**Background**

A systems integrator equips operating theatres and surgical training centres, each to one hospital's wishes. It needs a cart-mounted surgical robot arm that holds and moves a laparoscope, so that the surgeon steers the view without an assistant. The integrator supplies the video tower and writes the application. On some sites it also fits tools of its own to the arm.

**Goals**

- Swing the scope about the port without dragging on the abdominal wall.
- Feed the scope at least 150 mm, at 40 mm/s away from the ends of travel, with at least 25 N in any attitude.
- If the control fails, limit the feed's thrust mechanically to below 70 N.
- Reach at least 1,150 mm from shoulder to tool face, carrying 7 kg there besides the scope holder.
- Adjust the shoulder's height by at least 200 mm under power.
- On an emergency stop, hold the arm where it is.
- Allow a faulty arm section to be changed on site without opening its gears.

**Constraints**

- 30 a year.
- Cart at most 950 mm long; it passes a 900 mm doorway. Total mass at most 220 kg.
- One person pushes it up a 1 in 12 ramp.
- Parked, with the arm stretched and loaded, it withstands a 150 N push at shoulder height.
- Wiped down daily, with spills on top: IP54 for arm and mains inlet.
- Metal on the patient's side is insulated from the machine.
- 230 V, 1,500 W, IEC 60320 C14 inlet.
- Tool face to ISO 9409-1-50-4-M6; screen mount VESA 75.
- Scope 10 mm in diameter, 330 mm working length, on a camera coupler of 40 mm diameter. Trocar with a groove 34 mm in diameter and 13.2 mm wide.
- The maker has machining, grinding, sheet-metal, welding, printing and electronics shops, and suppliers of castings, mouldings, extrusions, forgings, gears and coatings.

# The design

**What the port and the payload ask**

The scope must turn about a point that the machine doesn't touch, and the same arm must carry other tools. I allow 3 kg for the scope holder, so the flange carries 10 kg. Stretched level at 1.3 m, that load alone asks 10 × 9.81 × 1.3 = 128 N m of the shoulder. The links' own weight roughly doubles it, to an estimated 256 N m. This case sizes the shoulder, the lift and the cart's stance.

**Where the pivot comes from**

A parallelogram linkage gives a mechanical pivot, but it must be set over each port by hand and suits only the scope. A horizontal arm with a free gimbal lets the abdominal wall do the guiding, which the brief rules out. I choose six driven axes and let the controller hold the pivot. The lengths are 620 mm upper arm, 559 mm forearm and 121 mm hand, 1,300 mm in all.

The arm could also feed the scope itself. But J3's peak of 160 N m at 0.68 m is 235 N, far above the 70 N limit. A separate slide on the flange does the feeding, and holds the trocar in line at its lower end.

**Six joints from three sizes**

A planetary gear with 3 arc minutes of play would let the tool wander 1.1 mm at 1.3 m. I use strain wave sets of 100:1 with frameless motors, hollow for the cables.

| Joint | Needs, N m | Rated / peak, N m |
|---|---|---|
| J2 (J1 alike) | 256 | 270 / 350 |
| J3 | 102 | 140 / 160 |
| J5 (J4, J6 alike) | 13 | 29 / 50 |

The needs are estimates. The large motor gives 0.7 × 3.9 × 100 = 273 N m. J1 carries no weight on a level floor, and shares J2's drive parts. A 45 N fault thrust on the scope, 232 mm aside, adds 10 N m at J5, which still stays under its rating.

One crossed roller bearing per joint takes the tilting load. Eight M8 screws clamp the large flexspline and, in class 12.9, hold about 8 × 29 kN × 0.1 × 20 mm = 464 N m by friction. The brake, through the gear, could ask 5.5 × 100 = 550 N m. So the motors stop the arm first and the brakes close afterwards; power goes after 1 s. A mains failure closes the brakes at once, though, and could make those screws slip. A weaker brake, or stored power for the stop, must be chosen before release.

**Links and covers at thirty a year**

The joint housings are curved barrels with a side neck. Milled from solid they would be mostly chips, and their hollow necks are hard to reach. A die-casting tool isn't justified by 30 of each. I sand-cast them in A356 round one core, with 4.5 mm walls, and machine the mouth, neck and cap joint. The bearing and gear case share one honed bore.

The upper arm is a 6061 tube of 96 mm. At its bored ends the wall is 3 mm, and 256 N m gives about 13 MPa before the holes are counted. The forearm bends 146 mm aside, so it is cast too. Caps and collars are sintered PA12, which needs no tool and allows tabs inside.

Gear cases, gear covers and motor cases are turned from 6061; the cases' main seats are cut in one chucking. Rotor shafts and torque sensors are 42CrMo4, ground where they locate.

**A lift that also resists turning**

One round pillar in ball bushes would carry the tilting moment, but not J1's 350 N m about the vertical. Two pillars 300 mm apart take that as a couple of 1.2 kN. Each is 40 mm thick and runs in 234 mm of bush. J2's peak of 350 N m tilts both, and half of it bends each to 175,000 / 6,283 = 28 MPa. With the lift fully up, the couple acts 260 mm above the bush and adds up to 1,167 × 260 / 6,283 = 48 MPa.

A Tr20 × 4 screw raises about 65 kg, or 640 N, against 1,800 N rated. Its thread rises 4 in 57, less than bronze on steel normally needs to slip, so it holds itself; the motor's brake backs it. Yoke, guide plate and pillar head are milled aluminium.

**Feeding the scope gently**

An 8 × 2 ball screw and a 12 mm rail give 180 mm of travel. At 50 mm/s the screw turns at 1,500 rpm. The driver limits thrust to 40 N; about 12 N of that lifts the carriage, scope and camera, some 1.2 kg, when the scope feeds upward. Behind the driver, a friction coupling set to 0.016 N m slips at 2π × 0.016 / 0.002 × 0.9 = 45 N. Set to 0.021 N m it would slip at 59 N, and with the weight the tip would press with 71 N when the scope points down, which is too much.

The block that the cradle clamps into, and the trocar guide, are bolted to the machine through 4 mm glass-epoxy laminate pads, with bushes of the same laminate round the screws. Dowels, ledges and a close-fitting tongue keep scope and trocar in line.

**A cart that stands still**

The castors sit in the floor plate's corners, 622 mm apart both ways, and all lock wheel and swivel. The frame is welded 30 × 3 mm square tube. The controller and a steel ballast plate lie low at the rear. A single steel sheet forms deck and front, so spills meet no seam at the front edge. A cowl leads them past the mains inlet. The side panels, rear panel and door are ABS sheet.

**Bought parts, power and cables**

Motors, gear sets, bearings, brakes, encoders, the lift's pillars and screw, bellows, castors and control boxes are bought. The 48 V supply and bus run from board to board through the hollow joints. In the wrist, each pole is split into two thin cores so that they pass a 7 mm liner.

The slide has its own 24 V cable outside the arm, because its power must drop at once while the arm's drives are still stopping. Two M8 sockets on the flange stay free for the integrator's tools.

**Building and changing it**

Weld the frame, then fit castors, ballast, electrics and lift, and then the deck with its screen, and the bellows. Each joint's gear case, output bearing and lip seal go in at the housing's mouth, and its gear, motor and brake through the cap opening. Shoulder, elbow and wrist are run in and calibrated on the bench as two-joint units, then joined by dowelled spigots under the collars. The slide and panels follow. On site, a unit is changed at its spigot with its gears closed. A single joint cannot be unbolted from outside; that is the price of smooth seams.

**Check against the brief**

- Reach: met, 1,300 mm.
- Payload, 7 kg beside the holder: to be tested. J2 has only 5% in hand at full stretch, with the load's centre at the tool face. At 7 kg, a centre 0.2 m further out uses that up, so the links' weights and the permitted overhang must be worked out first.
- Pivot about the port: to be tested; it depends on the controller.
- Feed: travel met, 176 mm between the limit sensors. Speed met by the drive, 50 mm/s, but held to 10 mm/s in the last 25 mm at each end. Force to be tested: 28 N upward, less the friction of runner and slot brushes. If that takes more than 3 N, the brushes must be softer or the carriage lighter.
- Thrust limit: met by calculation, with 57 N when the scope points down. The coupling slips at 45 N, and the weight of carriage, scope and camera adds about 12 N at the tip. Even a screw without loss gives 2π × 0.016 / 0.002 = 50 N, or 62 N with the weight. The setting can't go much lower, because the driver's 40 N already takes 0.014 N m. It is to be tested at the scope's tip, pointing down.
- Height: met, 250 mm between the buffers. The end switches can act up to 19 mm before each end, which still leaves over 210 mm.
- Emergency stop: to be tested.
- Section change: to be tested. The two-joint units keep their gears closed, but the spigots' plain dowels have no pulling thread and must be driven inward, where they fall among the cables. Dowels that can be drawn out must replace them.
- Length: met, about 850 mm over front pedals and pendant cord.
- Doorway: met by the cart, 804 mm with both rear pedals swung outward. The arm must be folded within the doorway; that pose is to be tested.
- Mass: met on an estimate of 170 to 200 kg; the first cart is to be weighed.
- Ramp: to be tested. At 200 kg the slope asks 200 × 9.81 / 12 = 164 N, plus rolling drag. The handle is low, at 674 mm; if one person can't push well there, it needs taller brackets.
- Push at the shoulder: to be tested. An estimated 216 N m in reserve at 1.21 m height allows 178 N.
- IP54: to be tested, once the spigot joints have a seal, which isn't in the model yet. The slide's slot has only brushes, which don't stop splashes; it needs a sealing band if the rating is to cover it.
- Insulation: to be tested, with pads and bushes wet. The shortest surface path is 4 mm, through the pads' screw holes. Phenolic laminate would take up moisture there, so pads and bushes are cut from glass-epoxy laminate, which takes up far less.
- Supply: voltage and inlet met; 1,500 W to be tested. The 48 V and 24 V supplies' ceilings add up to 1,800 W, so the controller limits the sum. With 360 W kept for the 24 V side and an estimated 15% lost on the way, it holds the 48 V supply to (1,500 × 0.85 - 360) / 48 = 19 A.
- Tool face: met. Left at its full 88 mm, the flange's end would lack the standard's 63 mm outer centring, so its last 6 mm are turned down to that size. This leaves the adapter plate a smaller seat, but J5's peak of 50 N m lifts at its edge with only 50 / 0.0315 = 1.6 kN, against some 9 kN in each of the four M6 screws. The groove behind the plate must be wiped out too.
- Screen mount: met, four M4 screws in a 75 mm square.
- Scope, camera and trocar: met by their seats, 40.1 mm for the camera coupler and a 13 mm thick clip of 34.1 mm bore for the trocar. Even drawn back, the scope's tip stands 16 mm out of the trocar.

Two limits remain in use. J6 turns only from -32° to 212° before the slide meets the wrist. With the wrist folded, scope and forearm can meet sooner, so the controller works out the gap between them from the joint angles and the slide's travel, and stops arm and slide before they touch. The smallest gap that it allows is to be set and tested on the first arm.

design.py (build123d, millimetres) builds the pieces and their assembly, and ends with product, the parts list, where each made piece names the folder of its shop programs. Its other words: bodies: what moves as one, the first standing still; joins: how the copies of a body hold; joints: a tree, each at 0 in the pose drawn; stops: copies that meet at the end of a range; couples: gears, screws, belts and cables; cables: drawn only; order: each copy with the way it comes from, and how far; show: about six seconds of the product at work; slings: cloth or cord fast to two bodies; bends: pressed aside as the other moves; yearly: how many are made in a year; spec: the ratings, loads, sizes and flows of such a product; drives: what moves each axis; tools: tool points with their payload; tolerances: datums, sizes and fits that matter, by piece. Part 1 of 6:

FILE: design.py
"""Laparoscope holder: a cart, a lift, a six-axis collaborative arm and an insertion slide."""

import math
from collections import defaultdict
from functools import cache

from build123d import *


class Sizes:
    """A named group of sizes."""

    def __init__(self, **sizes):
        self.__dict__.update(sizes)


# ---------------------------------------------------------------- shop standards
PITCH = {2.5: 0.45, 3: 0.5, 4: 0.7, 5: 0.8, 6: 1.0, 8: 1.25, 10: 1.5, 12: 1.75}
TAP_DRILL = {2.5: 2.05, 3: 2.5, 4: 3.3, 5: 4.2, 6: 5.0, 8: 6.8, 10: 8.5, 12: 10.2}
CLEARANCE = {2.5: 2.9, 3: 3.4, 4: 4.5, 5: 5.5, 6: 6.6, 8: 9, 10: 11, 12: 13.5}
HEAD = {2.5: 4.5, 3: 5.5, 4: 7, 5: 8.5, 6: 10, 8: 13, 10: 16, 12: 18}
COUNTERBORE = {3: 6, 4: 8, 5: 9.5, 6: 11, 8: 15, 10: 18, 12: 20}
RIVET_NUT = {4: (6, 10.5, 4.5), 5: (7, 12.5, 5.5), 6: (9, 14.5, 6.5)}  # hole, length, threaded length
LEAD_IN = 0.5  # chamfer of turned edges, bores and spigots
EDGE_BREAK = 0.3  # of cut plates that a hand meets; smaller pieces are tumbled
PRESS = 0.03  # interference of a press fit
BEARING_FIT = 0.01  # interference of a ball bearing's ring
WARM_FIT = 0.015  # the same in an aluminium seat that runs warm, N7; the ring is also set with retaining compound
CENTRED = 0.005  # play of a strain wave set's pilots, which are finished to the measured size of the bought part
PLAY = 0.05  # play of a pilot, taken off the shaft; also the gap of a bonded seat
SNUG = 0.02  # play of a ground or reamed seat that locates, and slides by hand
RUBBER_FIT = 0.2  # oversize of a rubber part in its bore

# ---------------------------------------------------------------- the arm's axes
SHOULDER_HEIGHT = 152.5  # lift plate to J2
UPPER_ARM = 620  # J2 to J3
FOREARM = 559  # J3 to the wrist centre
HAND = 121  # wrist centre to the tool face
UPPER_ARM_ASIDE = 195  # the tube's axis from J1
FOREARM_ASIDE = 34.5  # J4 from J1
WRIST_ASIDE = 146  # the forearm's end from J4
POSE = {"J1": 39.7, "J2": 26.7, "J3": 84.7, "J4": 0, "J5": 108, "J6": -23}  # from the arm standing straight up

# ---------------------------------------------------------------- joint modules
SEAM = 0.5  # half the gap between two links
SEAL_WIDTH = 4  # lip seal, radial and axial
BEARING_Z = 6  # underside of the crossed roller bearing
PILOT = 3  # length of a pilot
OUTPUT_WALL = 8  # an output face's wall behind the seam
REGISTER = 1  # depth at which the torque sensor sits in the bearing
RELIEF = 0.5  # air under the torque sensor's hub and spokes
TUBE_SEAL = 3  # width of the lip seal between rotor shaft and cable tube
BOARD = 1.6
# The encoder rings, from the brake's top: each has a magnetic track, a hub with a set screw, and a lip that stops on its shaft's end
MOTOR_RING = Sizes(hub=(0.5, 5), track=(5, 8), end=7, top=8)
OUTPUT_RING = Sizes(hub=(12, 16.5), track=(9, 12), end=15.5, top=16.5)
# The read head is pinned to the brake, and the brake sits on a pilot of the motor case. Its gap is checked before the board goes on
READ_HEAD = Sizes(gap=0.4, nose=1.5, size=(8, 11), seat=5, pin=2, pin_y=4, pin_length=3)
BRAKE_PILOT = 1.5  # its length
# Two spiral retaining rings make the rotor's front bearing the fixed one, with 0.2 of end play at most.
# groove: what it adds to, or takes from, the diameter; width: the groove's; wall: the ring's, radially
BORE_RING = Sizes(groove=1.2, width=0.8, thick=0.7, wall=2, boss=2)
SHAFT_RING = Sizes(groove=0.8, width=0.6, thick=0.5, wall=1.5)
LINER = Sizes(wall=0.5, press=0.09)  # the PTFE sleeve in the wrist's cable tubes
RING_HUB = 3.5  # its wall
RING_SCREW_ANGLE = 180  # toward the low side of the cap's opening
KEY_LENGTH = 10
AIR_GAP = 0.6
RATIO = 100


def joint_size(**sizes):
    s = Sizes(**sizes)
    s.bearing_top = BEARING_Z + s.bearing_width
    s.shoulder_z = s.bearing_top + s.flange  # the housing's shoulder
    s.sensor_z = s.bearing_top - REGISTER
    s.cup_z = s.sensor_z + s.hub_height
    s.spline_z = s.cup_z + s.cup_length
    s.cover_z = s.spline_z + s.spline_width
    s.motor_z = s.cover_z + s.cover
    s.stack_z = s.motor_z + 2 + s.winding
    s.ceiling_z = s.stack_z + s.stack + s.winding + 2
    s.brake_z = s.ceiling_z + s.ball_width + 3
    s.encoder_z = s.brake_z + s.brake_height
    s.board_z = s.encoder_z + s.board.standoff
    s.hub_z = s.sensor_z + RELIEF
    s.tube_seat = s.tube + 1
    s.motor_case = s.stator + 16
    s.motor_pcd = s.stator + 8
    s.motor_grip = s.motor_screw - s.motor_thread  # the case under its screws' heads
    s.lead_radius = (s.stator + s.stator_bore) / 4
    s.shaft_end = s.shaft - 1  # seat of the wave generator
    s.brake_hub = s.shaft + 5.5
    s.brake_pilot = s.ball + 4
    s.front_z = s.motor_z - s.ball_width  # underside of the rotor's front bearing
    s.seat = s.bearing - BEARING_FIT  # one honed bore grips output bearing and gear case; they go into the warmed housing
    s.spigot = s.bearing - 2 * SEAL_WIDTH
    s.first = 180 / s.screws  # angle of a bolt circle's first screw
    return s


LARGE_BOARD = Sizes(name="large", d=84, hole=26, pcd=60, ring=44, phase_pitch=4.2, power_pitch={"A": 5, "B": 5}, standoff=14, onward_amps=30)
# The power plug A is at the end of the cores that pass the joint's tube. On the small board it takes two crimped contacts a pole,
# 2.5 square and each for 0.75 mm2, which are drawn through first and then click into their keyed housing
SMALL_BOARD = Sizes(name="small", d=62, hole=14, pcd=42, ring=28, phase_pitch=3, power_pitch={"A": 3, "B": 5}, standoff=18, onward_amps=13)
# The flange board stands over J6's drive board. It makes the tool's 24 V, and serves both tool sockets, light ring and keypad
FLANGE_BOARD = Sizes(name="flange", d=62, hole=14, pcd=42, standoff=20, tool_amps=3)
FLANGE_PLUGS = {
    "Power": Sizes(at=(-19, 0), turn=90, high=10), "Bus": Sizes(at=(-25.5, 1), turn=90, high=4.3), "Keypad": Sizes(at=(-11.5, 1), turn=90, high=4.3),
    "Socket A": Sizes(at=(13.5, 2), turn=90, high=6), "Socket B": Sizes(at=(23.5, 2), turn=90, high=6), "Light": Sizes(at=(1, 12), turn=0, high=4.3),
}
# A board's plugs: the middle on the large and on the small board, the turn, and the height
BOARD_PLUGS = {
    "Power A": Sizes(large=(-36, 0), small=(-25.5, 0), turn=90, high=10),
    "Power B": Sizes(large=(36, 0), small=(26, 0), turn=90, high=10),
    "Bus A": Sizes(large=(-33, 12.5), small=(-22.8, 12.6), turn=90, high=4.3),
    "Bus B": Sizes(large=(33, 12.5), small=(23, 11), turn=90, high=4.3),
    "Motor": Sizes(large=(0, -34.5), small=(0, -25.9), turn=0, high=10),
    "Brake": Sizes(large=(-28, -2), small=(-19, -2.5), turn=90, high=6),
    "Gauges": Sizes(large=(0, 17.5), small=(0, 11), turn=0, high=4.3),
}
BRAKE_OHMS = 64
# rated: 70% of the motor's lasting torque times the ratio, or the gear's limit for the mean load if that is lower.
# peak: the controller's limit, and amps the phase current at it.
# key: width and seat depth of the brake hub's key, DIN 6885. steady: the bearing in the rotor's end that centres the cable tube.
# bundle: how far the cores lie apart in the tube, against the large size.
LARGE = joint_size(
    name="32", screws=8, board=LARGE_BOARD,
    bearing=140, bearing_bore=64, bearing_width=16, race=100, cable_hole=44,
    outer_pcd=128, outer_screw=(5, 25), inner_pcd=76, inner_screw=(6, 35), dowel=(5, 28),
    flange=5, gear_case=116, gear_bore=90, lip=4, housing_ring=14,
    sensor=88, rim=8, hub_height=15, spoke=9, slot=5,
    teeth=81.3, boss=52, boss_bore=26, boss_height=7, cup_length=24, cup_pcd=40, cup_screw=(8, 16),
    spline=110, spline_width=14, spline_pcd=100, spline_screw=(5, 35), cover=14,
    shaft=30, shaft_bore=24, ball=42, ball_width=7, ball_name="6806", seal=38, seal_width=4, key=(3, 1.8),
    tube=17, tube_bore=14, bundle=1, tube_seal=25, steady=26, steady_width=5, steady_name="6803",
    stator=100, stator_bore=75, rotor_bore=62, stack=25, winding=6, motor_screw=40, motor_thread=7, lead=5,
    brake=90, brake_height=18, brake_pcd=80, brake_screw=25,
    motor_torque=3.9, amps=20, brake_torque=5.5, rated=270, peak=350,
    grams=Sizes(spline=445, cup=178, wave=240, stack=425, windings=320, rotor=270, brake=620, disc=70))
MEDIUM = joint_size(
    name="25", screws=8, board=LARGE_BOARD,
    bearing=116, bearing_bore=48, bearing_width=14, race=82, cable_hole=32,
    outer_pcd=105, outer_screw=(4, 25), inner_pcd=58, inner_screw=(5, 30), dowel=(4, 24),
    flange=5, gear_case=92, gear_bore=68, lip=3, housing_ring=13,
    sensor=67, rim=7, hub_height=13, spoke=7, slot=3.5,
    teeth=63.5, boss=40, boss_bore=20, boss_height=5, cup_length=22, cup_pcd=30, cup_screw=(6, 12),
    spline=85, spline_width=10, spline_pcd=75, spline_screw=(4, 30), cover=14,
    shaft=25, shaft_bore=19, ball=37, ball_width=7, ball_name="6805", seal=33, seal_width=4, key=(3, 1.8),
    tube=15, tube_bore=12.5, bundle=1, tube_seal=21, steady=21, steady_width=4, steady_name="6702",
    stator=85, stator_bore=63, rotor_bore=51, stack=23, winding=5.5, motor_screw=40, motor_thread=7, lead=4.5,
    brake=75, brake_height=16, brake_pcd=65, brake_screw=25,
    motor_torque=2.4, amps=14, brake_torque=2.4, rated=140, peak=160,
    grams=Sizes(spline=210, cup=84, wave=115, stack=291, windings=170, rotor=191, brake=370, disc=44))
SMALL = joint_size(
    name="17", screws=6, board=SMALL_BOARD,
    bearing=80, bearing_bore=32, bearing_width=11, race=56, cable_hole=20,
    outer_pcd=72.5, outer_screw=(3, 20), inner_pcd=40, inner_screw=(4, 25), dowel=(3, 20),
    flange=4, gear_case=65, gear_bore=48, lip=2.5, housing_ring=10,
    sensor=47, rim=5, hub_height=10, spoke=5, slot=3,
    teeth=43.2, boss=27, boss_bore=14, boss_height=4, cup_length=21.5, cup_pcd=20.5, cup_screw=(4, 10),
    spline=60, spline_width=6.5, spline_pcd=54, spline_screw=(3, 20), cover=10,
    shaft=17, shaft_bore=13, ball=26, ball_width=5, ball_name="6803", seal=23, seal_width=3, key=(2, 1.2),
    tube=10, tube_bore=8, bundle=0.8, tube_seal=14, steady=15, steady_width=4, steady_name="6700",
    stator=50, stator_bore=35, rotor_bore=26, stack=14, winding=4, motor_screw=30, motor_thread=5.5, lead=3.5,
    brake=52, brake_height=14, brake_pcd=42, brake_screw=20,
    motor_torque=0.42, amps=5.5, brake_torque=0.6, rated=29, peak=50,
    grams=Sizes(spline=75, cup=30, wave=40, stack=69, windings=43, rotor=49, brake=160, disc=16))
CUP_SCREWS = 8  # they clamp the flexspline's boss to the torque sensor, in every size
LEAD_ANGLE = 285  # where the motor's leads leave
LEAD_HOLE = 6.5
DEEP_HOLE = 3.6  # coarse clearance for the motor case's long screws
BRAKE_ANGLE, STANDOFF_ANGLE = 0, 75  # first screw, first standoff
READER_ANGLE = 160  # on the board, whose first hole lies on its y

# ---------------------------------------------------------------- housings
# A barrel about z with a neck along x. mouth, belly, nose: diameters; top: length; edge: the cap's radius;
# axis: height of the neck; root, neck: its diameters; reach: its length; seam, slant: the cap's joint; screws: the angles of the cap's screws.
WALL, CAP_WALL, GASKET, GASKET_GAP = 4.5, 3, 2, 1.3  # the foam gasket is squeezed by 35%
# dowel_seat: the spigot's holes open into the joint, and are reamed under size so that no dowel can work its way in
UPPER_SPIGOT = Sizes(d=90, bore=70, length=32, screws=8, first=22.5, screw=(6, 12), outer=96, dowel=(8, 12), dowel_seat=7.98, dowels=(0, 90, 180, 270),
                     collar=138, tip=104, collar_length=34, dots=6, dot_z=12, dot_seat=61)
WRIST_SPIGOT = Sizes(d=46, bore=28, length=28, screws=6, first=0, screw=(4, 12), outer=60, dowel=(5, 14), dowel_seat=4.98, dowels=(90, 270),
                     collar=88, tip=61, collar_length=57, dots=27, dot_z=12, dot_seat=37)
SPIGOT_SCREW_Z = 22  # of the screws, and of the dowels that clock the link and carry its torque
COLLAR_WALL = 2.5
FOUR_SCREWS, THREE_SCREWS = (78, 137, 223, 282), (105, 180, 255)
HOUSINGS = {
    "J1": Sizes(size=LARGE, mouth=148, belly=158, nose=108, top=223, edge=28, axis=98.5, root=144, neck=148, reach=107,
                blend=11, seam=145, slant=32, screws=FOUR_SCREWS, output=LARGE, spigot=None),
    "J2": Sizes(size=LARGE, mouth=148, belly=160, nose=110, top=200, edge=26, axis=88, root=148, neck=138, reach=106,
                blend=11, seam=143, slant=26, screws=(73, 137, 223, 287), output=None, spigot=UPPER_SPIGOT),
    "J3": Sizes(size=MEDIUM, mouth=126, belly=138, nose=98, top=185, edge=28, axis=78, root=126, neck=138, reach=83,
                blend=7, seam=124, slant=29, screws=THREE_SCREWS, output=None, spigot=UPPER_SPIGOT),
    "J4": Sizes(size=SMALL, mouth=94, belly=122, nose=82, top=195, edge=24, axis=92, root=110, neck=126, reach=82.5,
                blend=9, seam=134, slant=30, screws=THREE_SCREWS, output=MEDIUM, spigot=None),
    "J5": Sizes(size=SMALL, mouth=96, belly=112, nose=82, top=171, edge=24, axis=76, root=102, neck=88, reach=73,
                blend=11, seam=116, slant=25, screws=FOUR_SCREWS, output=None, spigot=WRIST_SPIGOT),
    "J6": Sizes(size=SMALL, mouth=88, belly=104, nose=62, top=183, edge=18, axis=76, root=92, neck=96, reach=70,
                blend=10, seam=104, slant=36, screws=(85, 137, 223, 275), output=SMALL, spigot=None),
}
CAP_SCREW_DROP = 8  # below the cap's joint
CAP_SCREW_LENGTH = 14
CAP_TAB = Sizes(width=12, thick=6.5, pilot=2.3)
TUBE_LENGTH = UPPER_ARM - HOUSINGS["J2"].reach - HOUSINGS["J3"].reach
FOREARM_LENGTH = FOREARM - HOUSINGS["J4"].axis - HOUSINGS["J5"].reach
FOREARM_SHAPE = Sizes(end=54, taper=88, bend_from=58, bend_to=344, wall=4, socket=31)
FLANGE = Sizes(d=88, length=HAND - HOUSINGS["J6"].axis, light=6.5, light_bore=80, socket_z=-32,
               pcd=50, screw=6, bore=31.5, pin=6, rim=63, step=6)  # tool face: ISO 9409-1-50-4-M6
FLANGE_SOCKET_ANGLES = (77, 15)
LIGHT_LEAD = Sizes(d=3.5, angle=60, z=-SEAM - FLANGE.light / 2)  # from under the light ring into the flange's bore
BASE = Sizes(height=SHOULDER_HEIGHT - HOUSINGS["J1"].axis, foot=168, corner=14, thick=20, pcd=200, pin=5, pin_x=76,
             cavity=124, socket_y=78, socket_z=27, socket_hole=16, socket_screws=28, rib=Sizes(root=(68, 36, 35), tip=(92, 24)))  # a rib's radius, width and height
STRAP_THICK, OUTER_CABLE = 2, 6.5
UPPER_STRAP = Sizes(width=18, d=UPPER_SPIGOT.outer)
WRIST_STRAP = Sizes(z=8, width=14, turn=-20)  # on the J5 housing, by its seam
FOREARM_STRAPS = ((145, 14), (294, 19), (320, 19))  # from the J4 seam, width
BAND = Sizes(at=56, turn=35, width=13, thick=1.5, gap=4, screws=45, foot=51, nut=4.5)
HANGER = Sizes(foot=44, thick=3, screws=17)
STOP_BOX = Sizes(x=(-25, 42), y=46, z=54, shift=-9, button=30, button_y=24, gland_y=11, guard=(22, 14, 4))
J6_FREE = (-32, 212)  # the axis itself turns 360 each way; beyond this the slide would strike the wrist

# ---------------------------------------------------------------- scope holder
# In the tool frame: z runs from the tool face toward the patient, x toward the scope.
ADAPTER = Sizes(thick=12, tongue=46, screws=(-14, 0, 14))
MOUNT = Sizes(x=(66, 80), width=56, step=25, end=82, long_screws=((22, 41), (22, 67)), screws=((12, 43), (9, 51), (9, 60), (12, 68)))  # y to each side, z
SLIDE = Sizes(back=80, bed=90, front=142, width=56, top=-268, bottom=72, cover=1.5, slot=11, slot_z=(-243, -37))
SLIDE_INSIDE = SLIDE.width - 2 * SLIDE.cover - 0.4
SLOT_LIP = Sizes(width=12, thick=1.5, past=3)  # brush strips behind the slot keep fingers out, and part round the fin
ROCKER = Sizes(x=129, size=(13, 24), depth=11, corner=3.5, lead=(132, -7))  # jogs the slide by hand
SLIDE_COVER_SCREWS = ((112, -262), (85, -129), (85, 2), (112, 67))  # x, z on each side
# The outside cable plugs through the cover into a socket in the slide bottom's cheek, so that the cover carries no wire
SLIDE_SOCKET = Sizes(at=(125, 51), d=11, thread=8, flange=(15, 3), cover_hole=12.5, cheek_x=(114, 137), cheek=7)
# The slide's own servo driver stands beside the coupling, and a duct brings it the leads of sensors and rocker
SLIDE_DRIVER = Sizes(top=126, y=(-26, -22, -15.5, -9.5), z=(-7, 13), plugs_z=(0, 8), foot=3, screws=((-12.5, -2), (-12.5, 8)))
DUCT = Sizes(y=-24.2, width=4, high=6, wall=0.5, z=(-246, -9))
ROCKER_CLIP = (112, DUCT.y + 0.7)
SCREW_X = 117  # axis of the 8 x 2 ball screw
SLIDE_TOP_FACE, SUPPORT_Z, BRACKET_Z, SLIDE_BOTTOM_FACE = -256, (-24, -8), (14, 22), 62
# The long runner bears 36 N m in pitch; the peak thrust at the scope asks 5 N m of it
SLIDE_RAIL = Sizes(width=12, height=8, z=(-255, -25), first_hole=15, hole_pitch=25, seat=3.5, block=(27, 13, 45.4), pitch=(20, 20), thread=3.5)
LEDGE = Sizes(width=3, rail=1.5, runner=3)  # the edges against which rail and runner are set
APRON = Sizes(z=36, thick=12, dowels=(20, 54))  # the slide bottom's long foot on the bed
LOCATOR = (4, 12)  # the dowels that keep scope and trocar in line
LOCATOR_SEAT, LOCATOR_SLOT = LOCATOR[0] + SNUG, 8  # each pair is pressed into one piece, and slips into a hole and a slot of the other
FIN_PLAY = 0.06  # of the carriage's fin in its groove: as much as the two milled widths stray together
CARRIAGE = Sizes(z=-166, length=36, width=46, front=131, fin=(9, 24), fin_end=149, head=146, screws=16, nut=14, nut_pcd=21, grip=27)
BUFFER = 8
BUFFER_AT = (112, -17)
# A limit sensor looks up with its nose, and is screwed down by its tail; sizes along it count from the middle of its face.
# It sees a steel flag under the carriage at 0.6, and switches early mm before the buffer
LIMIT_SENSOR = Sizes(y=-18, width=8, high=7.4, nose=(-4, 7), tail=16, tail_high=3.5, screw=11.5, early=2)
FLAG = Sizes(y=-19, width=10, thick=5, z=(-18, 2), screws=(-13, -3))  # from the carriage's middle
SLIDE_MOTOR = Sizes(d=32, length=39, pilot=16, pcd=24)
BLOCK_SCREWS = {-262: 15, 18: 15}  # z of top block and motor bracket: half the pitch
HEAD_X, PAD_X, COUPLER_X, TONGUE_X = 166, 170, 196, 186
# The bushes round the screws that cross the two pads. From a screw's washer: the shank's end, the cup's floor and its rim
BUSH = Sizes(shank=6, bore=4.2, cup=12, room=9.4, z=(-14, -3, 9.5), above_pad=6, washer=(4.3, 9, 0.8))
COUPLER = Sizes(width=40, z=(-190, -140), slot_top=-182, foot=(45, 6))
TONGUE_BAND = 0.016  # each flank of the scope arm, and of its slot, is held to this either way, so that any arm slips into any coupler
SCOPE_ARM = Sizes(width=24, end=-64, grip=(14, (-176, -142), 3), grip_screws=(-160, -150))
SCOPE_X = 232
CRADLE = Sizes(z=(-113, -70), front=272, width=54, seat=40, screws=(-103, -80), dowels=((-7, -109), (7, -74)), clamp_z=-92)
STAY = Sizes(x=(198, 223), notch=23, z=(-84, -23), end=-6, thick=3, screws=(205, 217), screws_z=-77)  # guards the scope's neck
FOOT = Sizes(x=(120, 156, 178), z=(72, 96, 102, 112), width=44, screws=13, screws_x=130, dowels=(136, 17.5), link=(15, 104), boss=22, eye=10)
GUIDE = Sizes(x=(182, 207), z=(94, 120), width=44, clip_z=(99, 112), clip=46, tongue=16, tongue_play=0.1, lever_x=192)
TROCAR = Sizes(head=38, groove=34, cannula=13, bore=11.2, z=(97, 140, 230))
SCOPE = Sizes(d=10, working=330, shoulder=-20)

# ---------------------------------------------------------------- cart
CART = Sizes(front=-258, seam=386, rear=455, half=352, bottom=105, top=665, panel=10, corner=55, rear_corner=40)
STUD = 16  # of the spacers and the door's buffer
PANEL_SCREWS = Sizes(x=-198, z=(205, 565), pins=(165, 605))
DOOR = Sizes(half=285, z=(133.5, 612), gap=3, pivot=(450, -275), ajar=9, handle=(215, 424), lever=32, leaf=(-20, (8, 24)))
DOOR_OPENS = 2 * math.degrees(math.atan((DOOR.half + DOOR.gap + DOOR.pivot[1]) / (CART.panel / 2)))  # until it meets the jamb
FLOOR = Sizes(x=(-240, 444), half=341, z=122, thick=8)
FLOOR_TOP = FLOOR.z + FLOOR.thick
TUBE = Sizes(side=30, wall=3, radius=3)
FRAME = Sizes(top=655, y=290, front=PANEL_SCREWS.x, front_y=275, rear=430, rear_post=385, lift=80, deck=285)
POST_LENGTH = FRAME.top - TUBE.side - FLOOR_TOP
HOOD = Sizes(thick=1.5, front=-247, radius=32, lip=26, screws_x=(-170, 125, 400), inlet=(145, 200), lip_screws=(-231, 200), grommet=(190, -40))
DECK = FRAME.top + HOOD.thick
# The castors stand in the floor plate's corners, for a wide stance, and each locks wheel and swivel. The rear pedals trail out behind the cart.
# The front ones sit on the castor's head, which a peg keeps from turning; they slant inward, and always stand out ahead of the hood
CASTORS = [(x, y) for x in (-208, 414) for y in (-311, 311)]
CASTOR = Sizes(wheel=90, width=30, trail=30, pedal=90, tread=(60, 135, 34), slant=45, peg=6, peg_x=17)
DECK_SEAL = Sizes(width=5, high=3, squeeze=0.3)  # closes the joint between hood and panels
SPACER_LENGTH = CART.half - CART.panel - FRAME.front_y - TUBE.side / 2
OUTER_CABLE_HOLE, SCREEN_CABLE_HOLE, ARM_CABLE = (-5, OUTER_CABLE), (5, 5), 10  # x in the deck's grommet, and diameter
BALLAST = Sizes(x=(140, 420), half=240, thick=10)  # under the controller, whose screws hold both
HANDLE = Sizes(x=506, z=674, half=228, d=20, tenon=14, bracket=14, root=38, root_z=636)
SCREEN = Sizes(at=(368, -105, 668), width=340, height=172, thick=22, lean=28, bezel=(60, 9, 14), vesa=75)  # VESA 75
STAND = Sizes(thick=3, width=110, foot_end=232, screws=(248, 35), leg=138)
CORD = Sizes(d=9, y=170, screw=12, thick=1, notch=14)  # the pendant's cord passes over the shut door, through a notch
PENDANT = Sizes(at=(336, 204), turn=-8, size=(180, 230, 42), feet=3.5, button=(-74, 82), outlet=-60)
GAMEPAD = Sizes(at=(218, -251), turn=37, high=33, slope=10)
LIFT = Sizes(top=890, plate=(256, 590, 12), corner=25, hole=(-238, 34), down=80, up=170)
BELLOWS = Sizes(outer=(240, 572), fold=17, folds=13)
# Each pillar runs in a long and a short ball bush, flange to flange, 234 long together. Its top takes the arm's tilting moment by four screws,
# and a dowel in its foot turns their threads to the pillar head's holes
PILLAR = Sizes(d=40, y=150, recess=3.5, screw=12, seat=12.5, socket=8, top_pcd=26, top_seat=8.5, pin=(5, 16), pin_x=14,
               bush=60, bush_length=154, top_bush_length=80, bush_flange=(96, 13), bush_pcd=78, buffer=10)
PILLAR_HEAD = Sizes(size=(180, 400, 25))
YOKE = Sizes(size=(90, 380, 25), top=349)
GUIDE_PLATE = Sizes(size=(190, 500, 15), screws_y=(-220, 0, 220), cable=(-226, 26))
LEAD_SCREW = Sizes(d=20, lead=4, nut=32, flange=(62, 12), pcd=48)
LIFT_MOTOR = Sizes(case=(84, 56), pitch=(104, 60), slot=9, washer=(6.4, 17, 3), axis=(10, 34), sections=((62, -150), (58, -182), (50, -205)))  # motor, brake, encoder
THRUST = Sizes(bore=15, d=28, height=9)
SWITCH_GAP = 1.2  # set by the switch's thread and nut
SWITCH_Z = (YOKE.top - LIFT.down - 12, YOKE.top + LIFT.up - 12)
# Bought boxes on the floor plate: centre, size, and how far the feet's screws lie from the centre along x and y
BOXES = {
    "Arm controller": Sizes(at=(280, 0), size=(280, 430, 390), feet=(100, 225), z=FLOOR_TOP + BALLAST.thick),
    "Computer": Sizes(at=(-175, 20), size=(70, 200, 200), feet=(0, 110), z=FLOOR_TOP),
    "Power supply": Sizes(at=(-175, -175), size=(60, 110, 190), feet=(0, 65), z=FLOOR_TOP),
    "Safety relay": Sizes(at=(92, -130), size=(45, 100, 110), feet=(0, 60), z=FLOOR_TOP),
    "Terminal box": Sizes(at=(100, -18), size=(45, 40, 50), feet=(0, 27), z=FLOOR_TOP),
    "Axis driver": Sizes(at=(92, 110), size=(45, 130, 120), feet=(0, 75), z=FLOOR_TOP),
}
TRANSFORMER = Sizes(at=(-30, 185), d=180, height=85, grip=17)
# Air comes in by slots in the floor beside the controller, and a fan blows it out on the other side
FAN = Sizes(at=(-35, -272), side=120, depth=25, pitch=105, bore=115, hub=42, blades=7, guard=4)
VENTS = Sizes(width=9, pitch=17, outlet=(58, 88, 100, 100, 88, 58), inlet_at=(190, 285), inlet=(70,) * 14)


# ================================================================ modelling helpers
CUT = Mode.SUBTRACT


def facing(origin, z=(0, 0, 1), x=None):
    """A place at origin whose z, and x if given, point as told."""
    return (Plane(origin, x_dir=x, z_dir=z) if x else Plane(origin, z_dir=z)).location


def bolt_circle(pcd, count, z, first=0.0, down=False):
    """Places on a circle about z; their own z points up, or down."""
    return [Rot(0, 0, first + 360 * k / count) * Pos(pcd / 2, 0, z) * Rot(180 * down, 0, 0) for k in range(count)]


def radial(radius, z, angles):
    """Places round z whose own z points outward."""
    return [Rot(0, 0, angle) * Pos(radius, 0, z) * Rot(0, 90, 0) for angle in angles]


def broken(points, size=LEAD_IN):
    """A half section of (diameter, z) points with its square outer corners chamfered."""
    flat = [Vector(d / 2, z) for d, z in points]
    turn = sum(a.cross(b).Z for a, b in zip(flat, flat[1:] + flat[:1]))
    out = []
    for before, here, after in zip(flat[-1:] + flat[:-1], flat, flat[1:] + flat[:1]):
        a, b = before - here, after - here
        if here.X > 0 and abs(a.dot(b)) < 1e-6 and b.cross(a).Z * turn > 0 and min(a.length, b.length) > 2.5 * size:
            out += [here + a.normalized() * size, here + b.normalized() * size]
        else:
            out.append(here)
    return [(2 * p.X, p.Y) for p in out]


def half_section(points):
    """The face of (diameter, z) points, to be revolved about z."""
    return Face(Wire.make_polygon([(d / 2, 0, z) for d, z in points]))


def spun(points):
    return Solid.revolve(half_section(points), 360, Axis.Z)


def disc(d, z0, z1, mode=Mode.ADD):
    add(Solid.make_cylinder(d / 2, z1 - z0, Plane.XY.offset(z0)), mode=mode)


def block(x, y, z, mode=Mode.ADD):
    """A box over the ranges x, y and z; a single number is a centred width."""
    x, y, z = (sorted(v) if isinstance(v, tuple) else (-v / 2, v / 2) for v in (x, y, z))
    add(Solid.make_box(x[1] - x[0], y[1] - y[0], z[1] - z[0], Plane((x[0], y[0], z[0]))), mode=mode)


def rod(start, end, d, mode=Mode.ADD):
    way = Vector(end) - Vector(start)
    add(Solid.make_cylinder(d / 2, way.length, Plane(start, z_dir=way)), mode=mode)


def sink(places, points):
    """Cuts a round hole of (diameter, z) points at each place."""
    tool = spun([(0, points[0][1]), *points, (0, points[-1][1])])
    add([place * tool for place in places], mode=CUT)


def drill(places, d, depth, above=0.0):
    sink(places, [(d, above), (d, -depth)])


def tap(places, m, depth):
    """Blind threads, drilled two pitches deeper."""
    sink(places, [(m, 0), (m, -depth), (TAP_DRILL[m], -depth), (TAP_DRILL[m], -depth - 2 * PITCH[m])])


def counterbore(places, m, depth, above):
    """Screw holes whose places are the faces under the heads."""
    sink(places, [(COUNTERBORE[m], above), (COUNTERBORE[m], 0), (CLEARANCE[m], 0), (CLEARANCE[m], -depth)])


def ring_section(bore, d, z0, z1):
    return [(bore, z0), (d, z0), (d, z1), (bore, z1)]


# ================================================================ standard parts
def hexagon(across_flats, z):
    return Face(Wire.make_polygon([Vector(across_flats / math.sqrt(3), 0, z).rotate(Axis.Z, 60 * k) for k in range(6)]))


@cache
def make_cap_screw(m, length):
    key = {2.5: 2, 3: 2.5, 4: 3, 5: 4, 6: 5, 8: 6, 10: 8, 12: 10}[m]
    with BuildPart() as screw:
        disc(m, -length, 0)
        disc(HEAD[m], 0, m)
        extrude(hexagon(key, m), 0.55 * m, dir=(0, 0, -1), mode=CUT)
    return screw.part


@cache
def make_button_screw(m, length):
    head, high, key = {3: (5.7, 1.65, 2), 4: (7.6, 2.2, 2.5), 5: (9.5, 2.75, 3), 6: (10.5, 3.3, 4)}[m]
    with BuildPart() as screw:
        revolve(half_section([(0, -length), (m, -length), (m, 0), (head, 0), (0.9 * head, 0.4 * high), (0.52 * head, high), (0, high)]), Axis.Z)
        extrude(hexagon(key, high), 0.6 * high, dir=(0, 0, -1), mode=CUT)
    return screw.part


@cache
def make_cover_screw():
    """Countersunk, forms its own thread in plastics."""
    with BuildPart() as screw:
        revolve(half_section([(0, -CAP_SCREW_LENGTH), (2, -CAP_SCREW_LENGTH), (3, 1 - CAP_SCREW_LENGTH), (3, -1.3), (5.6, 0), (0, 0)]), Axis.Z)
        extrude(hexagon(2, 0), 1.2, dir=(0, 0, -1), mode=CUT)
    return screw.part


@cache
def make_dowel(d, length):
    with BuildPart() as pin:
        revolve(half_section(broken(ring_section(0, d, 0, length), 0.1 * d)), Axis.Z)
    return pin.part


@cache
def make_nut(m, thin=False):
    """With a nylon insert, unless it is thin."""
    flats, high, top = {5: (8, 4.7, 6.2), 12: (18, 6, 6) if thin else (18, 10.8, 14.4)}[m]
    with BuildPart() as nut:
        extrude(hexagon(flats, 0), high, dir=(0, 0, 1))
        disc(0.9 * flats, 0, top)
        disc(m, 0, top, CUT)
    return nut.part


@cache
def make_rivet_nut(m):
    """Its reduced head lies flush in a countersink at z = 0. The neck folds behind the wall when it is set"""
    d, length, thread = RIVET_NUT[m]
    with BuildPart() as nut:
        revolve(half_section([(1.2 * m, 0), (d + 2 * LEAD_IN, 0), (d, -LEAD_IN), (d, 0.4 - length), (d - 0.8, -length), (m, -length), (m, thread - length),
                              (1.2 * m, thread - length)]), Axis.Z)
    return nut.part


@cache
def make_ring(bore, d, width):
    """A plain ring on z = 0: the ring of a ball bearing, or a washer."""
    with BuildPart() as ring:
        revolve(half_section(ring_section(bore, d, 0, width)), Axis.Z)
    return ring.part


def ball_track(d, width, gap=0.0):
    """Where the two rings of a ball bearing meet, from below upward."""
    return [(d + gap, 0), (d + gap, 0.3 * width), (d + gap + 0.8, width / 2), (d + gap, 0.7 * width), (d + gap, width)]


@cache
def make_inner_ring(bore, d, width):
    with BuildPart() as ring:
        revolve(half_section([(bore, 0), *ball_track(bore + 0.32 * (d - bore) - 0.4, width), (bore, width)]), Axis.Z)
    return ring.part


@cache
def make_outer_ring(bore, d, width):
    with BuildPart() as ring:
        revolve(half_section([(d, 0), *ball_track(bore + 0.32 * (d - bore) - 0.4, width, 0.1), (d, width)]), Axis.Z)
    return ring.part


@cache
def make_set_screw(length):
    """M3"""
    with BuildPart() as screw:
        revolve(half_section([(0, -length), (2.3, -length), (3, 0.35 - length), (3, 0), (0, 0)]), Axis.Z)
        extrude(hexagon(1.5, 0), 0.4 * length, dir=(0, 0, -1), mode=CUT)
    return screw.part


@cache
def make_standoff(length):
    with BuildPart() as post:
        extrude(hexagon(5.5, 0), length, dir=(0, 0, 1))
        disc(3, -5, 0)
        disc(3, length - 8, length, CUT)
    return post.part


@cache
def make_key(width):
    """Square, with round ends; it lies on z = 0, along x."""
    with BuildPart() as key:
        with BuildSketch():
            SlotOverall(KEY_LENGTH, width)
        extrude(amount=width)
    return key.part


# ================================================================ joint modules, each in its joint's frame
def outer_screws(s):
    """Up through bearing and gear case into the housing."""
    return bolt_circle(s.outer_pcd, s.screws, BEARING_Z + s.outer_screw[0] + 0.5, s.first, down=True)


def inner_screws(s, z):
    """Down through sensor and bearing into the driven link."""
    return bolt_circle(s.inner_pcd, s.screws, z, s.first)


def spline_screws(s, z):
    return bolt_circle(s.spline_pcd, s.screws, z, s.first)


def cup_screws(s, z):
    return bolt_circle(s.cup_pcd, CUP_SCREWS, z, 180 / CUP_SCREWS)


def motor_screws(s, z):
    return bolt_circle(s.motor_pcd, s.screws // 2, z)


def brake_screws(s, z):
    return bolt_circle(s.brake_pcd, 3, z, BRAKE_ANGLE)


def standoffs(board, z):
    return bolt_circle(board.pcd, 3, z, STANDOFF_ANGLE)


def board_place(s):
    return Pos(0, 0, s.board_z) * Rot(0, 0, STANDOFF_ANGLE - 90)


def board_holes(board, z):
    return bolt_circle(board.pcd, 3, z, 90)


def plug_spot(board, name):
    return getattr(BOARD_PLUGS[name], board.name)


def reader_spot(board):
    """The middle of the read head's plug on the board, and its turn."""
    middle = Vector(board.ring / 2 + 4, 0).rotate(Axis.Z, READER_ANGLE)
    return (middle.X, middle.Y), READER_ANGLE


def reader_place(s):
    """The read head's frame, on the brake's top."""
    return Pos(0, 0, s.encoder_z) * Rot(0, 0, STANDOFF_ANGLE - 90 + READER_ANGLE)


def reader_screw(board, z):
    return Pos(board.ring / 2 + READ_HEAD.gap + READ_HEAD.nose + READ_HEAD.size[0] / 2, 0, z)


def reader_pins(board):
    return [reader_screw(board, 0) * Pos(0, way * READ_HEAD.pin_y) for way in (-1, 1)]


def brake_threads(s):
    return [*standoffs(s.board, s.encoder_z), reader_place(s) * reader_screw(s.board, 0)]


def dowel_place(s, z):
    return [Pos(s.inner_pcd / 2, 0, z)]


def key_place(s):
    """The floor of the rotor shaft's keyseat; its x runs along the shaft."""
    return facing((s.shaft / 2 - s.key[1], 0, (s.brake_z + s.encoder_z) / 2), (1, 0, 0), (0, 0, 1))


def ring_screw(s, ring, shaft, out):
    """On an encoder ring's hub, so far out from its shaft."""
    return radial(shaft / 2 + out, s.encoder_z + sum(ring.hub) / 2, [RING_SCREW_ANGLE])


def steady_z(s):
    return s.encoder_z + MOTOR_RING.end - s.steady_width


def raceway(s, gap):
    """The crossed rollers' path between the two rings, from below upward."""
    middle, roller = BEARING_Z + s.bearing_width / 2, s.bearing_width / 4
    return [(s.race + gap, BEARING_Z), (s.race + gap, middle - roller), (s.race + gap + 2 * roller, middle),
            (s.race + gap, middle + roller), (s.race + gap, s.bearing_top)]


@cache
def make_output_bearing_inner(s):
    with BuildPart() as ring:
        revolve(half_section([(s.bearing_bore, BEARING_Z), *raceway(s, 0), (s.sensor, s.bearing_top), (s.sensor, s.sensor_z),
                              (s.bearing_bore, s.sensor_z)]), Axis.Z)
        drill(inner_screws(s, s.bearing_top), CLEARANCE[s.inner_screw[0]], s.bearing_width)
        drill(dowel_place(s, s.bearing_top), s.dowel[0] + 0.1, s.bearing_width)
    return ring.part


@cache
def make_output_bearing_outer(s):
    with BuildPart() as ring:
        revolve(half_section([*raceway(s, 0.1), (s.bearing, s.bearing_top), (s.bearing, BEARING_Z)]), Axis.Z)
        counterbore(outer_screws(s), s.outer_screw[0], s.bearing_width, above=10)
    return ring.part


def lip_seal(shaft, bore, z0, z1):
    """A rubber ring, oversize in its bore, whose lip is drawn into its shaft."""
    middle, rim = (shaft + bore) / 2, bore + RUBBER_FIT
    with BuildPart() as seal:
        revolve(half_section([(rim, z0), (rim, z1), (middle + 1, z1), (middle + 1, z0 + 1.2), (middle - 1, z0 + 1.2), (middle - 1.5, z1 - 0.5),
                              (shaft - RUBBER_FIT, z1 - 1), (shaft + 1, z0)]), Axis.Z)
    return seal.part


@cache
def make_lip_seal(s):
    return lip_seal(s.spigot, s.bearing, BEARING_Z - 1 - SEAL_WIDTH, BEARING_Z - 1)


@cache
def make_shaft_seal(s):
    top = s.front_z - 1
    return lip_seal(s.shaft, s.seal, top - s.seal_width, top)


@cache
def make_tube_seal(s):
    """In the rotor shaft's lower end; it keeps the gear's grease from encoders and brake."""
    z, rim = s.spline_z - 1, s.tube_seal + RUBBER_FIT
    with BuildPart() as seal:
        revolve(half_section([(rim, z), (rim, z + TUBE_SEAL), (s.tube + 1, z + TUBE_SEAL), (s.tube - RUBBER_FIT, z + 0.8), (s.tube + 1, z + 0.3),
                              (s.tube + 1.8, z + 2), (rim - 1.6, z + 2), (rim - 1.6, z)]), Axis.Z)
    return seal.part


def gear_case_section(s):
    top, rim = s.spline_z + s.lip, s.bearing
    return broken([(s.gear_bore, s.bearing_top + 1), (s.race + 2, s.bearing_top + 1), (s.race + 2, s.bearing_top), (rim, s.bearing_top),
                   (rim, s.shoulder_z), (s.gear_case, s.shoulder_z), (s.gear_case, top), (s.spline, top), (s.spline, s.spline_z),
                   (s.gear_bore, s.spline_z)])


@cache
def make_gear_case(s):
    """Carries the circular spline above the bearing's outer ring. With the cup on, its seat runs within 0.02 on a dial."""
    m, length = s.spline_screw
    with BuildPart() as case:
        revolve(half_section(gear_case_section(s)), Axis.Z)
        drill(bolt_circle(s.outer_pcd, s.screws, s.shoulder_z, s.first), CLEARANCE[s.outer_screw[0]], s.flange)
        tap(spline_screws(s, s.spline_z), m, round(length - (s.cover - m - 0.5) - s.spline_width + 2))
    return case.part


def torque_sensor_section(s):
    rim, boss = s.sensor - CENTRED, s.boss_bore - CENTRED
    return broken([(s.tube_seat, s.sensor_z), (rim, s.sensor_z), (rim, s.sensor_z + s.rim), (s.boss, s.sensor_z + s.rim), (s.boss, s.cup_z),
                   (boss, s.cup_z), (boss, s.cup_z + PILOT), (s.tube_seat, s.cup_z + PILOT)], 0.3)


def sensor_window(s):
    """One window about +x: an arc round the hub, and a slot along each of the two spokes beside it."""
    half, side = 360 / s.screws, (s.spoke + s.slot) / 2
    inner, outer = s.boss / 2 + s.slot / 2 + 0.3, s.sensor / 2 - s.slot
    ends = [[Vector(math.sqrt(r * r - side * side), -way * side).rotate(Axis.Z, way * half) for r in (inner, outer)] for way in (1, -1)]
    with BuildSketch() as window:
        SlotArc(Edge.make_three_point_arc(ends[0][0], (inner, 0), ends[1][0]), s.slot)
        for near, far in ends:
            SlotCenterPoint((near + far) / 2, far, s.slot)
    return window.sketch


def sensor_relief(s):
    """Under hub and spokes, out past the spokes' roots: only the rim's sectors stand on the bearing."""
    with BuildSketch() as relief:
        Circle((s.boss + s.slot) / 2)
        with PolarLocations(0, s.screws // 2, 360 / s.screws):
            RectangleRounded((s.sensor - s.slot + 1) / 2, s.spoke + s.slot, s.slot / 2, align=(Align.MIN, Align.CENTER))
    return relief.sketch


def sensor_windows(s, z):
    return bolt_circle(0, s.screws // 2, z)


@cache
def make_torque_sensor(s):
    """The cup drives the hub; spokes with strain gauges carry the torque to the rim."""
    m, length = s.cup_screw
    window, relief = sensor_window(s), sensor_relief(s)
    with BuildPart() as sensor:
        revolve(half_section(torque_sensor_section(s)), Axis.Z)
        extrude(Pos(0, 0, s.sensor_z) * relief, RELIEF, dir=(0, 0, 1), mode=CUT)
        for place in sensor_windows(s, s.sensor_z):
            extrude(place * window, s.rim, dir=(0, 0, 1), mode=CUT)
        drill(inner_screws(s, s.sensor_z + s.rim), CLEARANCE[s.inner_screw[0]], s.rim)
        drill(dowel_place(s, s.sensor_z + s.rim), s.dowel[0] + 0.1, s.rim)
        drill(cup_screws(s, s.cup_z), m, s.hub_height)
    return sensor.part


@cache
def make_window_filling(s):
    """Soft rubber, poured into a window of the sensor: it keeps the gear's grease in, and takes no torque."""
    window = sensor_window(s)
    with BuildPart() as filling:
        extrude(window, s.rim - RELIEF, dir=(0, 0, 1))
    return filling.part


@cache
def make_strain_gauges(s):
    """A full bridge on foil under the spokes, with its amplifier under the hub."""
    z = s.hub_z
    with BuildPart() as foil:
        disc(s.boss - 1, z - 0.4, z)
        with Locations(*bolt_circle(0, s.screws // 2, 0, 360 / s.screws)):
            block((0, s.bearing_bore / 2 - 0.6), s.spoke - 1, (z - 0.4, z))
        disc(s.tube_seat + 4, z - 1, z, CUT)
        block((s.tube_seat / 2 + 2.5, s.boss / 2 - 1.5), 5, (z - 2, z - 0.4))
    return foil.part


def cable_tube_section(s):
    top, seat, d = s.encoder_z + OUTPUT_RING.end, s.cup_z + PILOT, s.tube - SNUG / 2
    return broken([(s.tube_bore, s.hub_z - 1.5), (s.tube_seat + 3, s.hub_z - 1.5), (s.tube_seat + 3, s.hub_z), (s.tube_seat - PLAY, s.hub_z),
                   (s.tube_seat - PLAY, seat), (d, seat + 1), (d, top), (s.tube_bore, top)], 0.3)


@cache
def make_cable_tube(s):
    """Turns with the output and shields the harness from the rotor. A bearing in the rotor's end centres it just under the output encoder's ring."""
    with BuildPart() as tube:
        revolve(half_section(cable_tube_section(s)), Axis.Z)
    return tube.part


@cache
def make_tube_liner(s):
    """Its flared end carries the twisting cores over the encoder ring's lip."""
    d, bore, low, top = s.tube_bore + LINER.press, s.tube_bore - 2 * LINER.wall, s.hub_z - 2.5, s.encoder_z + OUTPUT_RING.top
    with BuildPart() as liner:
        revolve(half_section([(bore, low), (d, low), (d, top), (bore + 5, top), (bore + 5, top + 0.6), (bore + 2.4, top + 0.9), (bore + 0.6, top + 0.3),
                              (bore, top - 1)]), Axis.Z)
    return liner.part


def rubber_sleeve(hole, top, length):
    d, low = hole + 2 * RUBBER_FIT, top - length - 1
    with BuildPart() as sleeve:
        revolve(half_section([(d - 4, low), (d - 1.5, low), (d, low + 1), (d, top), (d + 4, top), (d + 4, top + 1), (d - 4, top + 1)]), Axis.Z)
    return sleeve.part


@cache
def make_cable_sleeve(s):
    """Lines the driven link's cable hole."""
    return rubber_sleeve(s.cable_hole, BEARING_Z + PILOT, BEARING_Z + PILOT + OUTPUT_WALL)


@cache
def make_flexspline(s):
    """Its teeth, and those of the circular spline, are drawn as plain cylinders"""
    d, z = s.teeth - 0.3, s.cup_z
    with BuildPart() as cup:
        revolve(half_section([(s.boss_bore, z), (s.boss, z), (s.boss, z + 0.5), (d - 6, z + 0.5), (d - 1, z + 3), (d - 1, s.spline_z - 1),
                              (d, s.spline_z), (d, s.cover_z - 0.5), (d - 2.4, s.cover_z - 0.5), (d - 2.4, z + 3.4), (d - 6.6, z + 1.3),
                              (s.boss, z + 1.3), (s.boss, z + s.boss_height), (s.boss_bore, z + s.boss_height)]), Axis.Z)
        drill(cup_screws(s, z + s.boss_height), CLEARANCE[s.cup_screw[0]], s.boss_height)
    return cup.part


@cache
def make_circular_spline(s):
    with BuildPart() as ring:
        revolve(half_section(broken(ring_section(s.teeth, s.spline - CENTRED, s.spline_z, s.cover_z))), Axis.Z)
        drill(spline_screws(s, s.cover_z), CLEARANCE[s.spline_screw[0]], s.spline_width)
    return ring.part

@cache
def make_wave_generator(s):
    """The elliptical plug with its thin ball bearing; the ellipse, a few tenths, is drawn round"""
    d, low, top, ball = s.teeth - 2.8, s.spline_z - 1, s.cover_z - 1, 0.07 * s.teeth
    with BuildPart() as plug:
        revolve(half_section([(s.shaft_end, low), (d, low), (d, top), (d - ball / 2, top), (d - ball / 2, top - ball / 2), (d - 2 * ball, top - ball / 2),
                              (d - 2 * ball, top), (s.shaft_end, top)]), Axis.Z)
    return plug.part


def gear_cover_section(s):
    d, ball, low, boss = s.motor_case, s.ball - WARM_FIT, s.cover_z - s.lip, s.motor_z + BORE_RING.boss
    pilot = d - 3 - SNUG / 2
    return broken([(s.seal, s.cover_z + 1), (s.teeth + 3, s.cover_z + 1), (s.teeth + 3, s.cover_z), (s.spline, s.cover_z), (s.spline, low), (d, low),
                   (d, s.motor_z - 2), (pilot, s.motor_z - 2), (pilot, s.motor_z), (s.ball + 6, s.motor_z), (s.ball + 6, boss), (ball, boss), (ball, s.front_z),
                   (s.seal, s.front_z)], 0.3)


def bore_groove(s):
    """Over the front bearing's outer ring: its floor's diameter, and its two flanks."""
    return s.ball + BORE_RING.groove, s.motor_z, s.motor_z + BORE_RING.width


def shaft_groove(s):
    """Under the front bearing's inner ring."""
    return s.shaft - SHAFT_RING.groove, s.front_z - SHAFT_RING.width, s.front_z


def make_bore_ring(s):
    d = bore_groove(s)[0]
    return make_ring(d - 2 * BORE_RING.wall, d, BORE_RING.thick)


def make_shaft_ring(s):
    d = shaft_groove(s)[0]
    return make_ring(d, d + 2 * SHAFT_RING.wall, SHAFT_RING.thick)


@cache
def make_gear_cover(s):
    """Closes the gear, and holds the shaft seal and the rotor's front bearing."""
    m = s.spline_screw[0]
    with BuildPart() as cover:
        revolve(half_section(gear_cover_section(s)), Axis.Z)
        disc(*bore_groove(s), CUT)
        counterbore(spline_screws(s, s.motor_z - m - 0.5), m, s.cover - m - 0.5, above=m + 0.5)
        tap(motor_screws(s, s.motor_z), 3, s.motor_thread + 1)
    return cover.part


def rotor_shaft_section(s):
    end, seat, collar, slip = s.shaft_end + PRESS, s.shaft + BEARING_FIT, s.shaft + 2.6, s.shaft - SNUG
    drum, low, high = s.rotor_bore - 0.06, s.stack_z - 2, s.stack_z + s.stack + 2
    bottom, top, steady = s.spline_z - 1, s.encoder_z + MOTOR_RING.end, s.steady - BEARING_FIT
    return broken([(s.tube_seal, bottom), (end, bottom), (end, s.cover_z - 1), (seat, s.cover_z - 1), (seat, s.motor_z), (collar, s.motor_z),
                   (collar, low - 1), (drum + 4, low - 1), (drum + 4, low), (drum, low), (drum, high), (collar, high), (collar, s.ceiling_z),
                   (seat, s.ceiling_z), (seat, s.brake_z - 2), (slip, s.brake_z - 2), (slip, top), (steady, top), (steady, steady_z(s)),
                   (s.shaft_bore, steady_z(s)), (s.shaft_bore, bottom + TUBE_SEAL), (s.tube_seal, bottom + TUBE_SEAL)], 0.3)


@cache
def make_rotor_shaft(s):
    floor, *flanks = shaft_groove(s)
    with BuildPart() as shaft:
        revolve(half_section(rotor_shaft_section(s)), Axis.Z)
        revolve(half_section(ring_section(floor, s.shaft + 1, *flanks)), Axis.Z, mode=CUT)
        with BuildSketch(Plane(key_place(s))):
            SlotOverall(KEY_LENGTH, s.key[0])
        extrude(amount=s.key[0], mode=CUT)
    return shaft.part


@cache
def make_motor_rotor(s):
    d = s.stator_bore - 2 * AIR_GAP
    with BuildPart() as rotor:
        revolve(half_section(ring_section(s.rotor_bore, d, s.stack_z - 2, s.stack_z + s.stack + 2)), Axis.Z)
        with PolarLocations(d / 2, 14):
            block(4, 0.8, (s.stack_z - 2, s.stack_z + s.stack + 2), CUT)  # between the magnets
    return rotor.part


def stator_slots(s, mode):
    with PolarLocations(s.lead_radius, 12):
        block((s.stator - s.stator_bore) / 4, s.stator / 14, (s.stack_z, s.stack_z + s.stack), mode)


@cache
def make_stator_stack(s):
    with BuildPart() as stack:
        revolve(half_section(ring_section(s.stator_bore, s.stator, s.stack_z, s.stack_z + s.stack)), Axis.Z)
        stator_slots(s, CUT)
    return stack.part


@cache
def make_stator_windings(s):
    with BuildPart() as windings:
        for z in (s.stack_z - s.winding, s.stack_z + s.stack):
            revolve(half_section(ring_section(s.stator_bore + 2.5, s.stator - 3.4, z, z + s.winding)), Axis.Z)
        stator_slots(s, Mode.ADD)
    return windings.part


def motor_case_section(s):
    d, bore, stack, seat = s.motor_case, s.stator + PLAY, s.stack_z + s.stack, s.ceiling_z + s.ball_width + 1
    pilot, face = s.brake_pilot - SNUG, s.brake_z - BRAKE_PILOT
    return broken([(bore, s.motor_z), (d - 3, s.motor_z), (d - 3, s.motor_z - 1.8), (d, s.motor_z - 1.8), (d, face), (pilot, face), (pilot, s.brake_z), (s.ball - 5, s.brake_z),
                   (s.ball - 5, seat), (s.ball, seat), (s.ball, s.ceiling_z), (s.stator - 2.4, s.ceiling_z), (s.stator - 2.4, stack), (bore, stack)], 0.3)


@cache
def make_motor_case(s):
    wall = s.brake_z - s.ceiling_z
    with BuildPart() as case:
        revolve(half_section(motor_case_section(s)), Axis.Z)
        sink(motor_screws(s, s.motor_z + s.motor_grip), [(COUNTERBORE[3], 30), (COUNTERBORE[3], 0), (DEEP_HOLE, 0), (DEEP_HOLE, -s.motor_grip)])
        drill(brake_screws(s, s.brake_z), 3, wall)
        drill(bolt_circle(2 * s.lead_radius - 3, 1, s.brake_z, LEAD_ANGLE), LEAD_HOLE, wall)
    return case.part


@cache
def make_wave_spring(s):
    """2 high when free, and drawn flat at its fitted height"""
    z = s.ceiling_z + s.ball_width
    with BuildPart() as spring:
        revolve(half_section(ring_section(s.ball - 4.6, s.ball - 0.4, z, z + 1)), Axis.Z)
    return spring.part


def brake_disc_size(s):
    return s.brake_pcd - 9


@cache
def make_brake_body(s):
    """Friction plate, armature and coil body in one, with the disc's room between them."""
    z, room, bore, face = s.brake_z, brake_disc_size(s) + 1, s.brake_hub + 1, s.brake_z - BRAKE_PILOT
    with BuildPart() as body:
        revolve(half_section([(bore, z + 0.2), (s.brake_pilot, z + 0.2), (s.brake_pilot, face), (s.brake, face),
                              (s.brake, z + 2), (s.brake - 1, z + 2), (s.brake - 1, z + 7), (s.brake, z + 7), (s.brake, s.encoder_z),
                              (bore, s.encoder_z), (bore, z + 5.1), (room, z + 5.1), (room, z + 1.9), (bore, z + 1.9)]), Axis.Z)
        drill(brake_screws(s, s.encoder_z), CLEARANCE[3], s.brake_height + BRAKE_PILOT)
        drill(brake_threads(s), 3, 6.5)
        drill([reader_place(s) * at for at in reader_pins(s.board)], READ_HEAD.pin, READ_HEAD.pin_length + 0.5)
        with Locations(Rot(0, 0, LEAD_ANGLE)):
            block((room / 2 + 0.5, s.brake), LEAD_HOLE, (face, s.encoder_z), CUT)  # channel for the motor's leads
    return body.part


@cache
def make_brake_disc(s):
    """Its hub slides on over the key by hand."""
    z, hub, top, (key, seat) = s.brake_z, s.brake_hub, s.encoder_z + MOTOR_RING.hub[0], s.key
    with BuildPart() as rotor:
        revolve(half_section([(s.shaft, z + 1), (hub, z + 1), (hub, z + 2), (brake_disc_size(s), z + 2), (brake_disc_size(s), z + 5), (hub, z + 5),
                              (hub, top), (s.shaft, top)]), Axis.Z)
        block((0, s.shaft / 2 - seat + key + 0.2), key + SNUG, (z, top), CUT)
    return rotor.part


def encoder_ring(s, ring, shaft, lip, flare=0.0):
    z, hub = s.encoder_z, shaft + 2 * RING_HUB
    with BuildPart() as body:
        disc(hub, *(z + level for level in ring.hub))
        disc(s.board.ring, *(z + level for level in ring.track))
        disc(shaft, z, z + ring.end, CUT)
        disc(lip, z, z + ring.top, CUT)
        if flare:
            fillet(body.edges().filter_by(GeomType.CIRCLE).group_by(Axis.Z)[-1].sort_by(SortBy.RADIUS)[0], flare)
        drill(ring_screw(s, ring, shaft, RING_HUB), 3, RING_HUB + 1)
    return body.part


@cache
def make_motor_encoder_ring(s):
    """Its lip also keeps the cable tube's bearing in the shaft."""
    return encoder_ring(s, MOTOR_RING, s.shaft, s.steady - 2)


@cache
def make_output_encoder_ring(s):
    return encoder_ring(s, OUTPUT_RING, s.tube, s.tube_bore + 0.6, flare=0.9)


@cache
def make_read_head(board):
    """Stands on the brake's top, z = 0, on two pins and one screw, and reads both rings."""
    h = READ_HEAD
    r, (length, width), top = board.ring / 2 + h.gap, h.size, OUTPUT_RING.track[1]
    with BuildPart() as head:
        block((r + h.nose, r + h.nose + length), width, (0, top))
        for ring in (MOTOR_RING, OUTPUT_RING):
            block((r, r + h.nose), 6, ring.track)
        with Locations(*reader_pins(board)):
            disc(h.pin - SNUG, -h.pin_length, 0)
        counterbore([reader_screw(board, h.seat)], 3, h.seat, above=top)
    return head.part


@cache
def make_board(board):
    with BuildPart() as pcb:
        disc(board.d, 0, BOARD)
        disc(board.hole, 0, BOARD, CUT)
        drill(board_holes(board, BOARD), 3.2, BOARD)
    return pcb.part


# ================================================================ links
def output_section(s, d):
    """The face that a joint drives, on a link of diameter d: shoulder, seal land, bearing pad and pilot."""
    pad, pilot = s.race - 4, s.bearing_bore - PLAY
    land, top = BEARING_Z - 1, BEARING_Z + PILOT
    return [(d, -SEAM), (s.spigot, -SEAM), (s.spigot, land - LEAD_IN), (s.spigot - 2 * LEAD_IN, land), (pad, land), (pad, BEARING_Z), (pilot, BEARING_Z),
            (pilot, top - LEAD_IN), (pilot - 2 * LEAD_IN, top)]


def output_face(s, place=Pos(), blind=False):
    """Adds that face to the link being built, with its cable hole, threads and dowel hole."""
    top, wall = BEARING_Z + PILOT, BEARING_Z + OUTPUT_WALL
    add(place * spun([(0, -SEAM), *output_section(s, s.spigot)[1:], (0, top)]))
    drill([place * Pos(0, 0, top)], s.cable_hole, top + OUTPUT_WALL + 1)
    holes = [place * at for at in inner_screws(s, BEARING_Z)]
    if blind:
        tap(holes, s.inner_screw[0], wall - 2)
    else:
        drill(holes, s.inner_screw[0], wall + 0.5)
    drill([place * at for at in dowel_place(s, BEARING_Z)], s.dowel[0], 8)


def barrel_radius(h, z):
    """The barrel swells from its mouth to its belly and tapers to its nose, along one cubic."""
    rows = [(0, h.mouth), (0.8 * h.axis, h.belly), (h.axis + 0.35 * (h.top - h.axis), h.belly - 0.19 * (h.belly - h.nose)), (h.top, h.nose)]
    return sum(d / 2 * math.prod((z - other) / (at - other) for other, _ in rows if other != at) for at, d in rows)


@cache
def barrel(h, wall=0.0, start=SEAM):
    """The barrel's outside, or the room inside a wall of that thickness."""
    top = h.top - wall
    side = [(wall - barrel_radius(h, z), z) for z in (start + (top - start) * k / 8 for k in range(9))]
    with BuildPart() as body:
        with BuildSketch(Plane.XZ) as outline:
            with BuildLine():
                Spline(*side)
                Polyline(side[-1], (0, top), (0, start), side[0])
            make_face()
            fillet(outline.vertices().group_by(Axis.Y)[-1].sort_by(Axis.X)[0], h.edge - wall)
        revolve(axis=Axis.Z)
    return body.part


def neck_place(h):
    """The frame of what sits on the neck: its z runs out along the neck."""
    return facing((h.reach, 0, h.axis), (1, 0, 0), (0, 0, 1))


def neck(h, wall=0.0, end=0.0):
    """The neck's cone from the barrel's axis to end, which is counted from the neck's face."""
    length = h.reach + end
    tip = h.root + (h.neck - h.root) * length / h.reach
    return Solid.make_cone(h.root / 2 - wall, tip / 2 - wall, length, Plane((0, 0, h.axis), x_dir=(0, 0, -1), z_dir=(1, 0, 0)))


@cache
def housing_skin(h, start=SEAM, end=None):
    """Barrel and neck, blended. The housing is cut from it, the cap from the barrel alone."""
    with BuildPart() as skin:
        add(barrel(h, 0.0, start))
        add(neck(h, end=-SEAM * bool(h.output) if end is None else end))
        fillet([edge for edge in skin.edges().filter_by(GeomType.BSPLINE) if edge.center().X > 1], h.blend)
    return skin.part


def seam_plane(h, offset=0.0):
    return (Plane.XY.offset(h.seam).rotated((0, -h.slant, 0))).offset(offset)
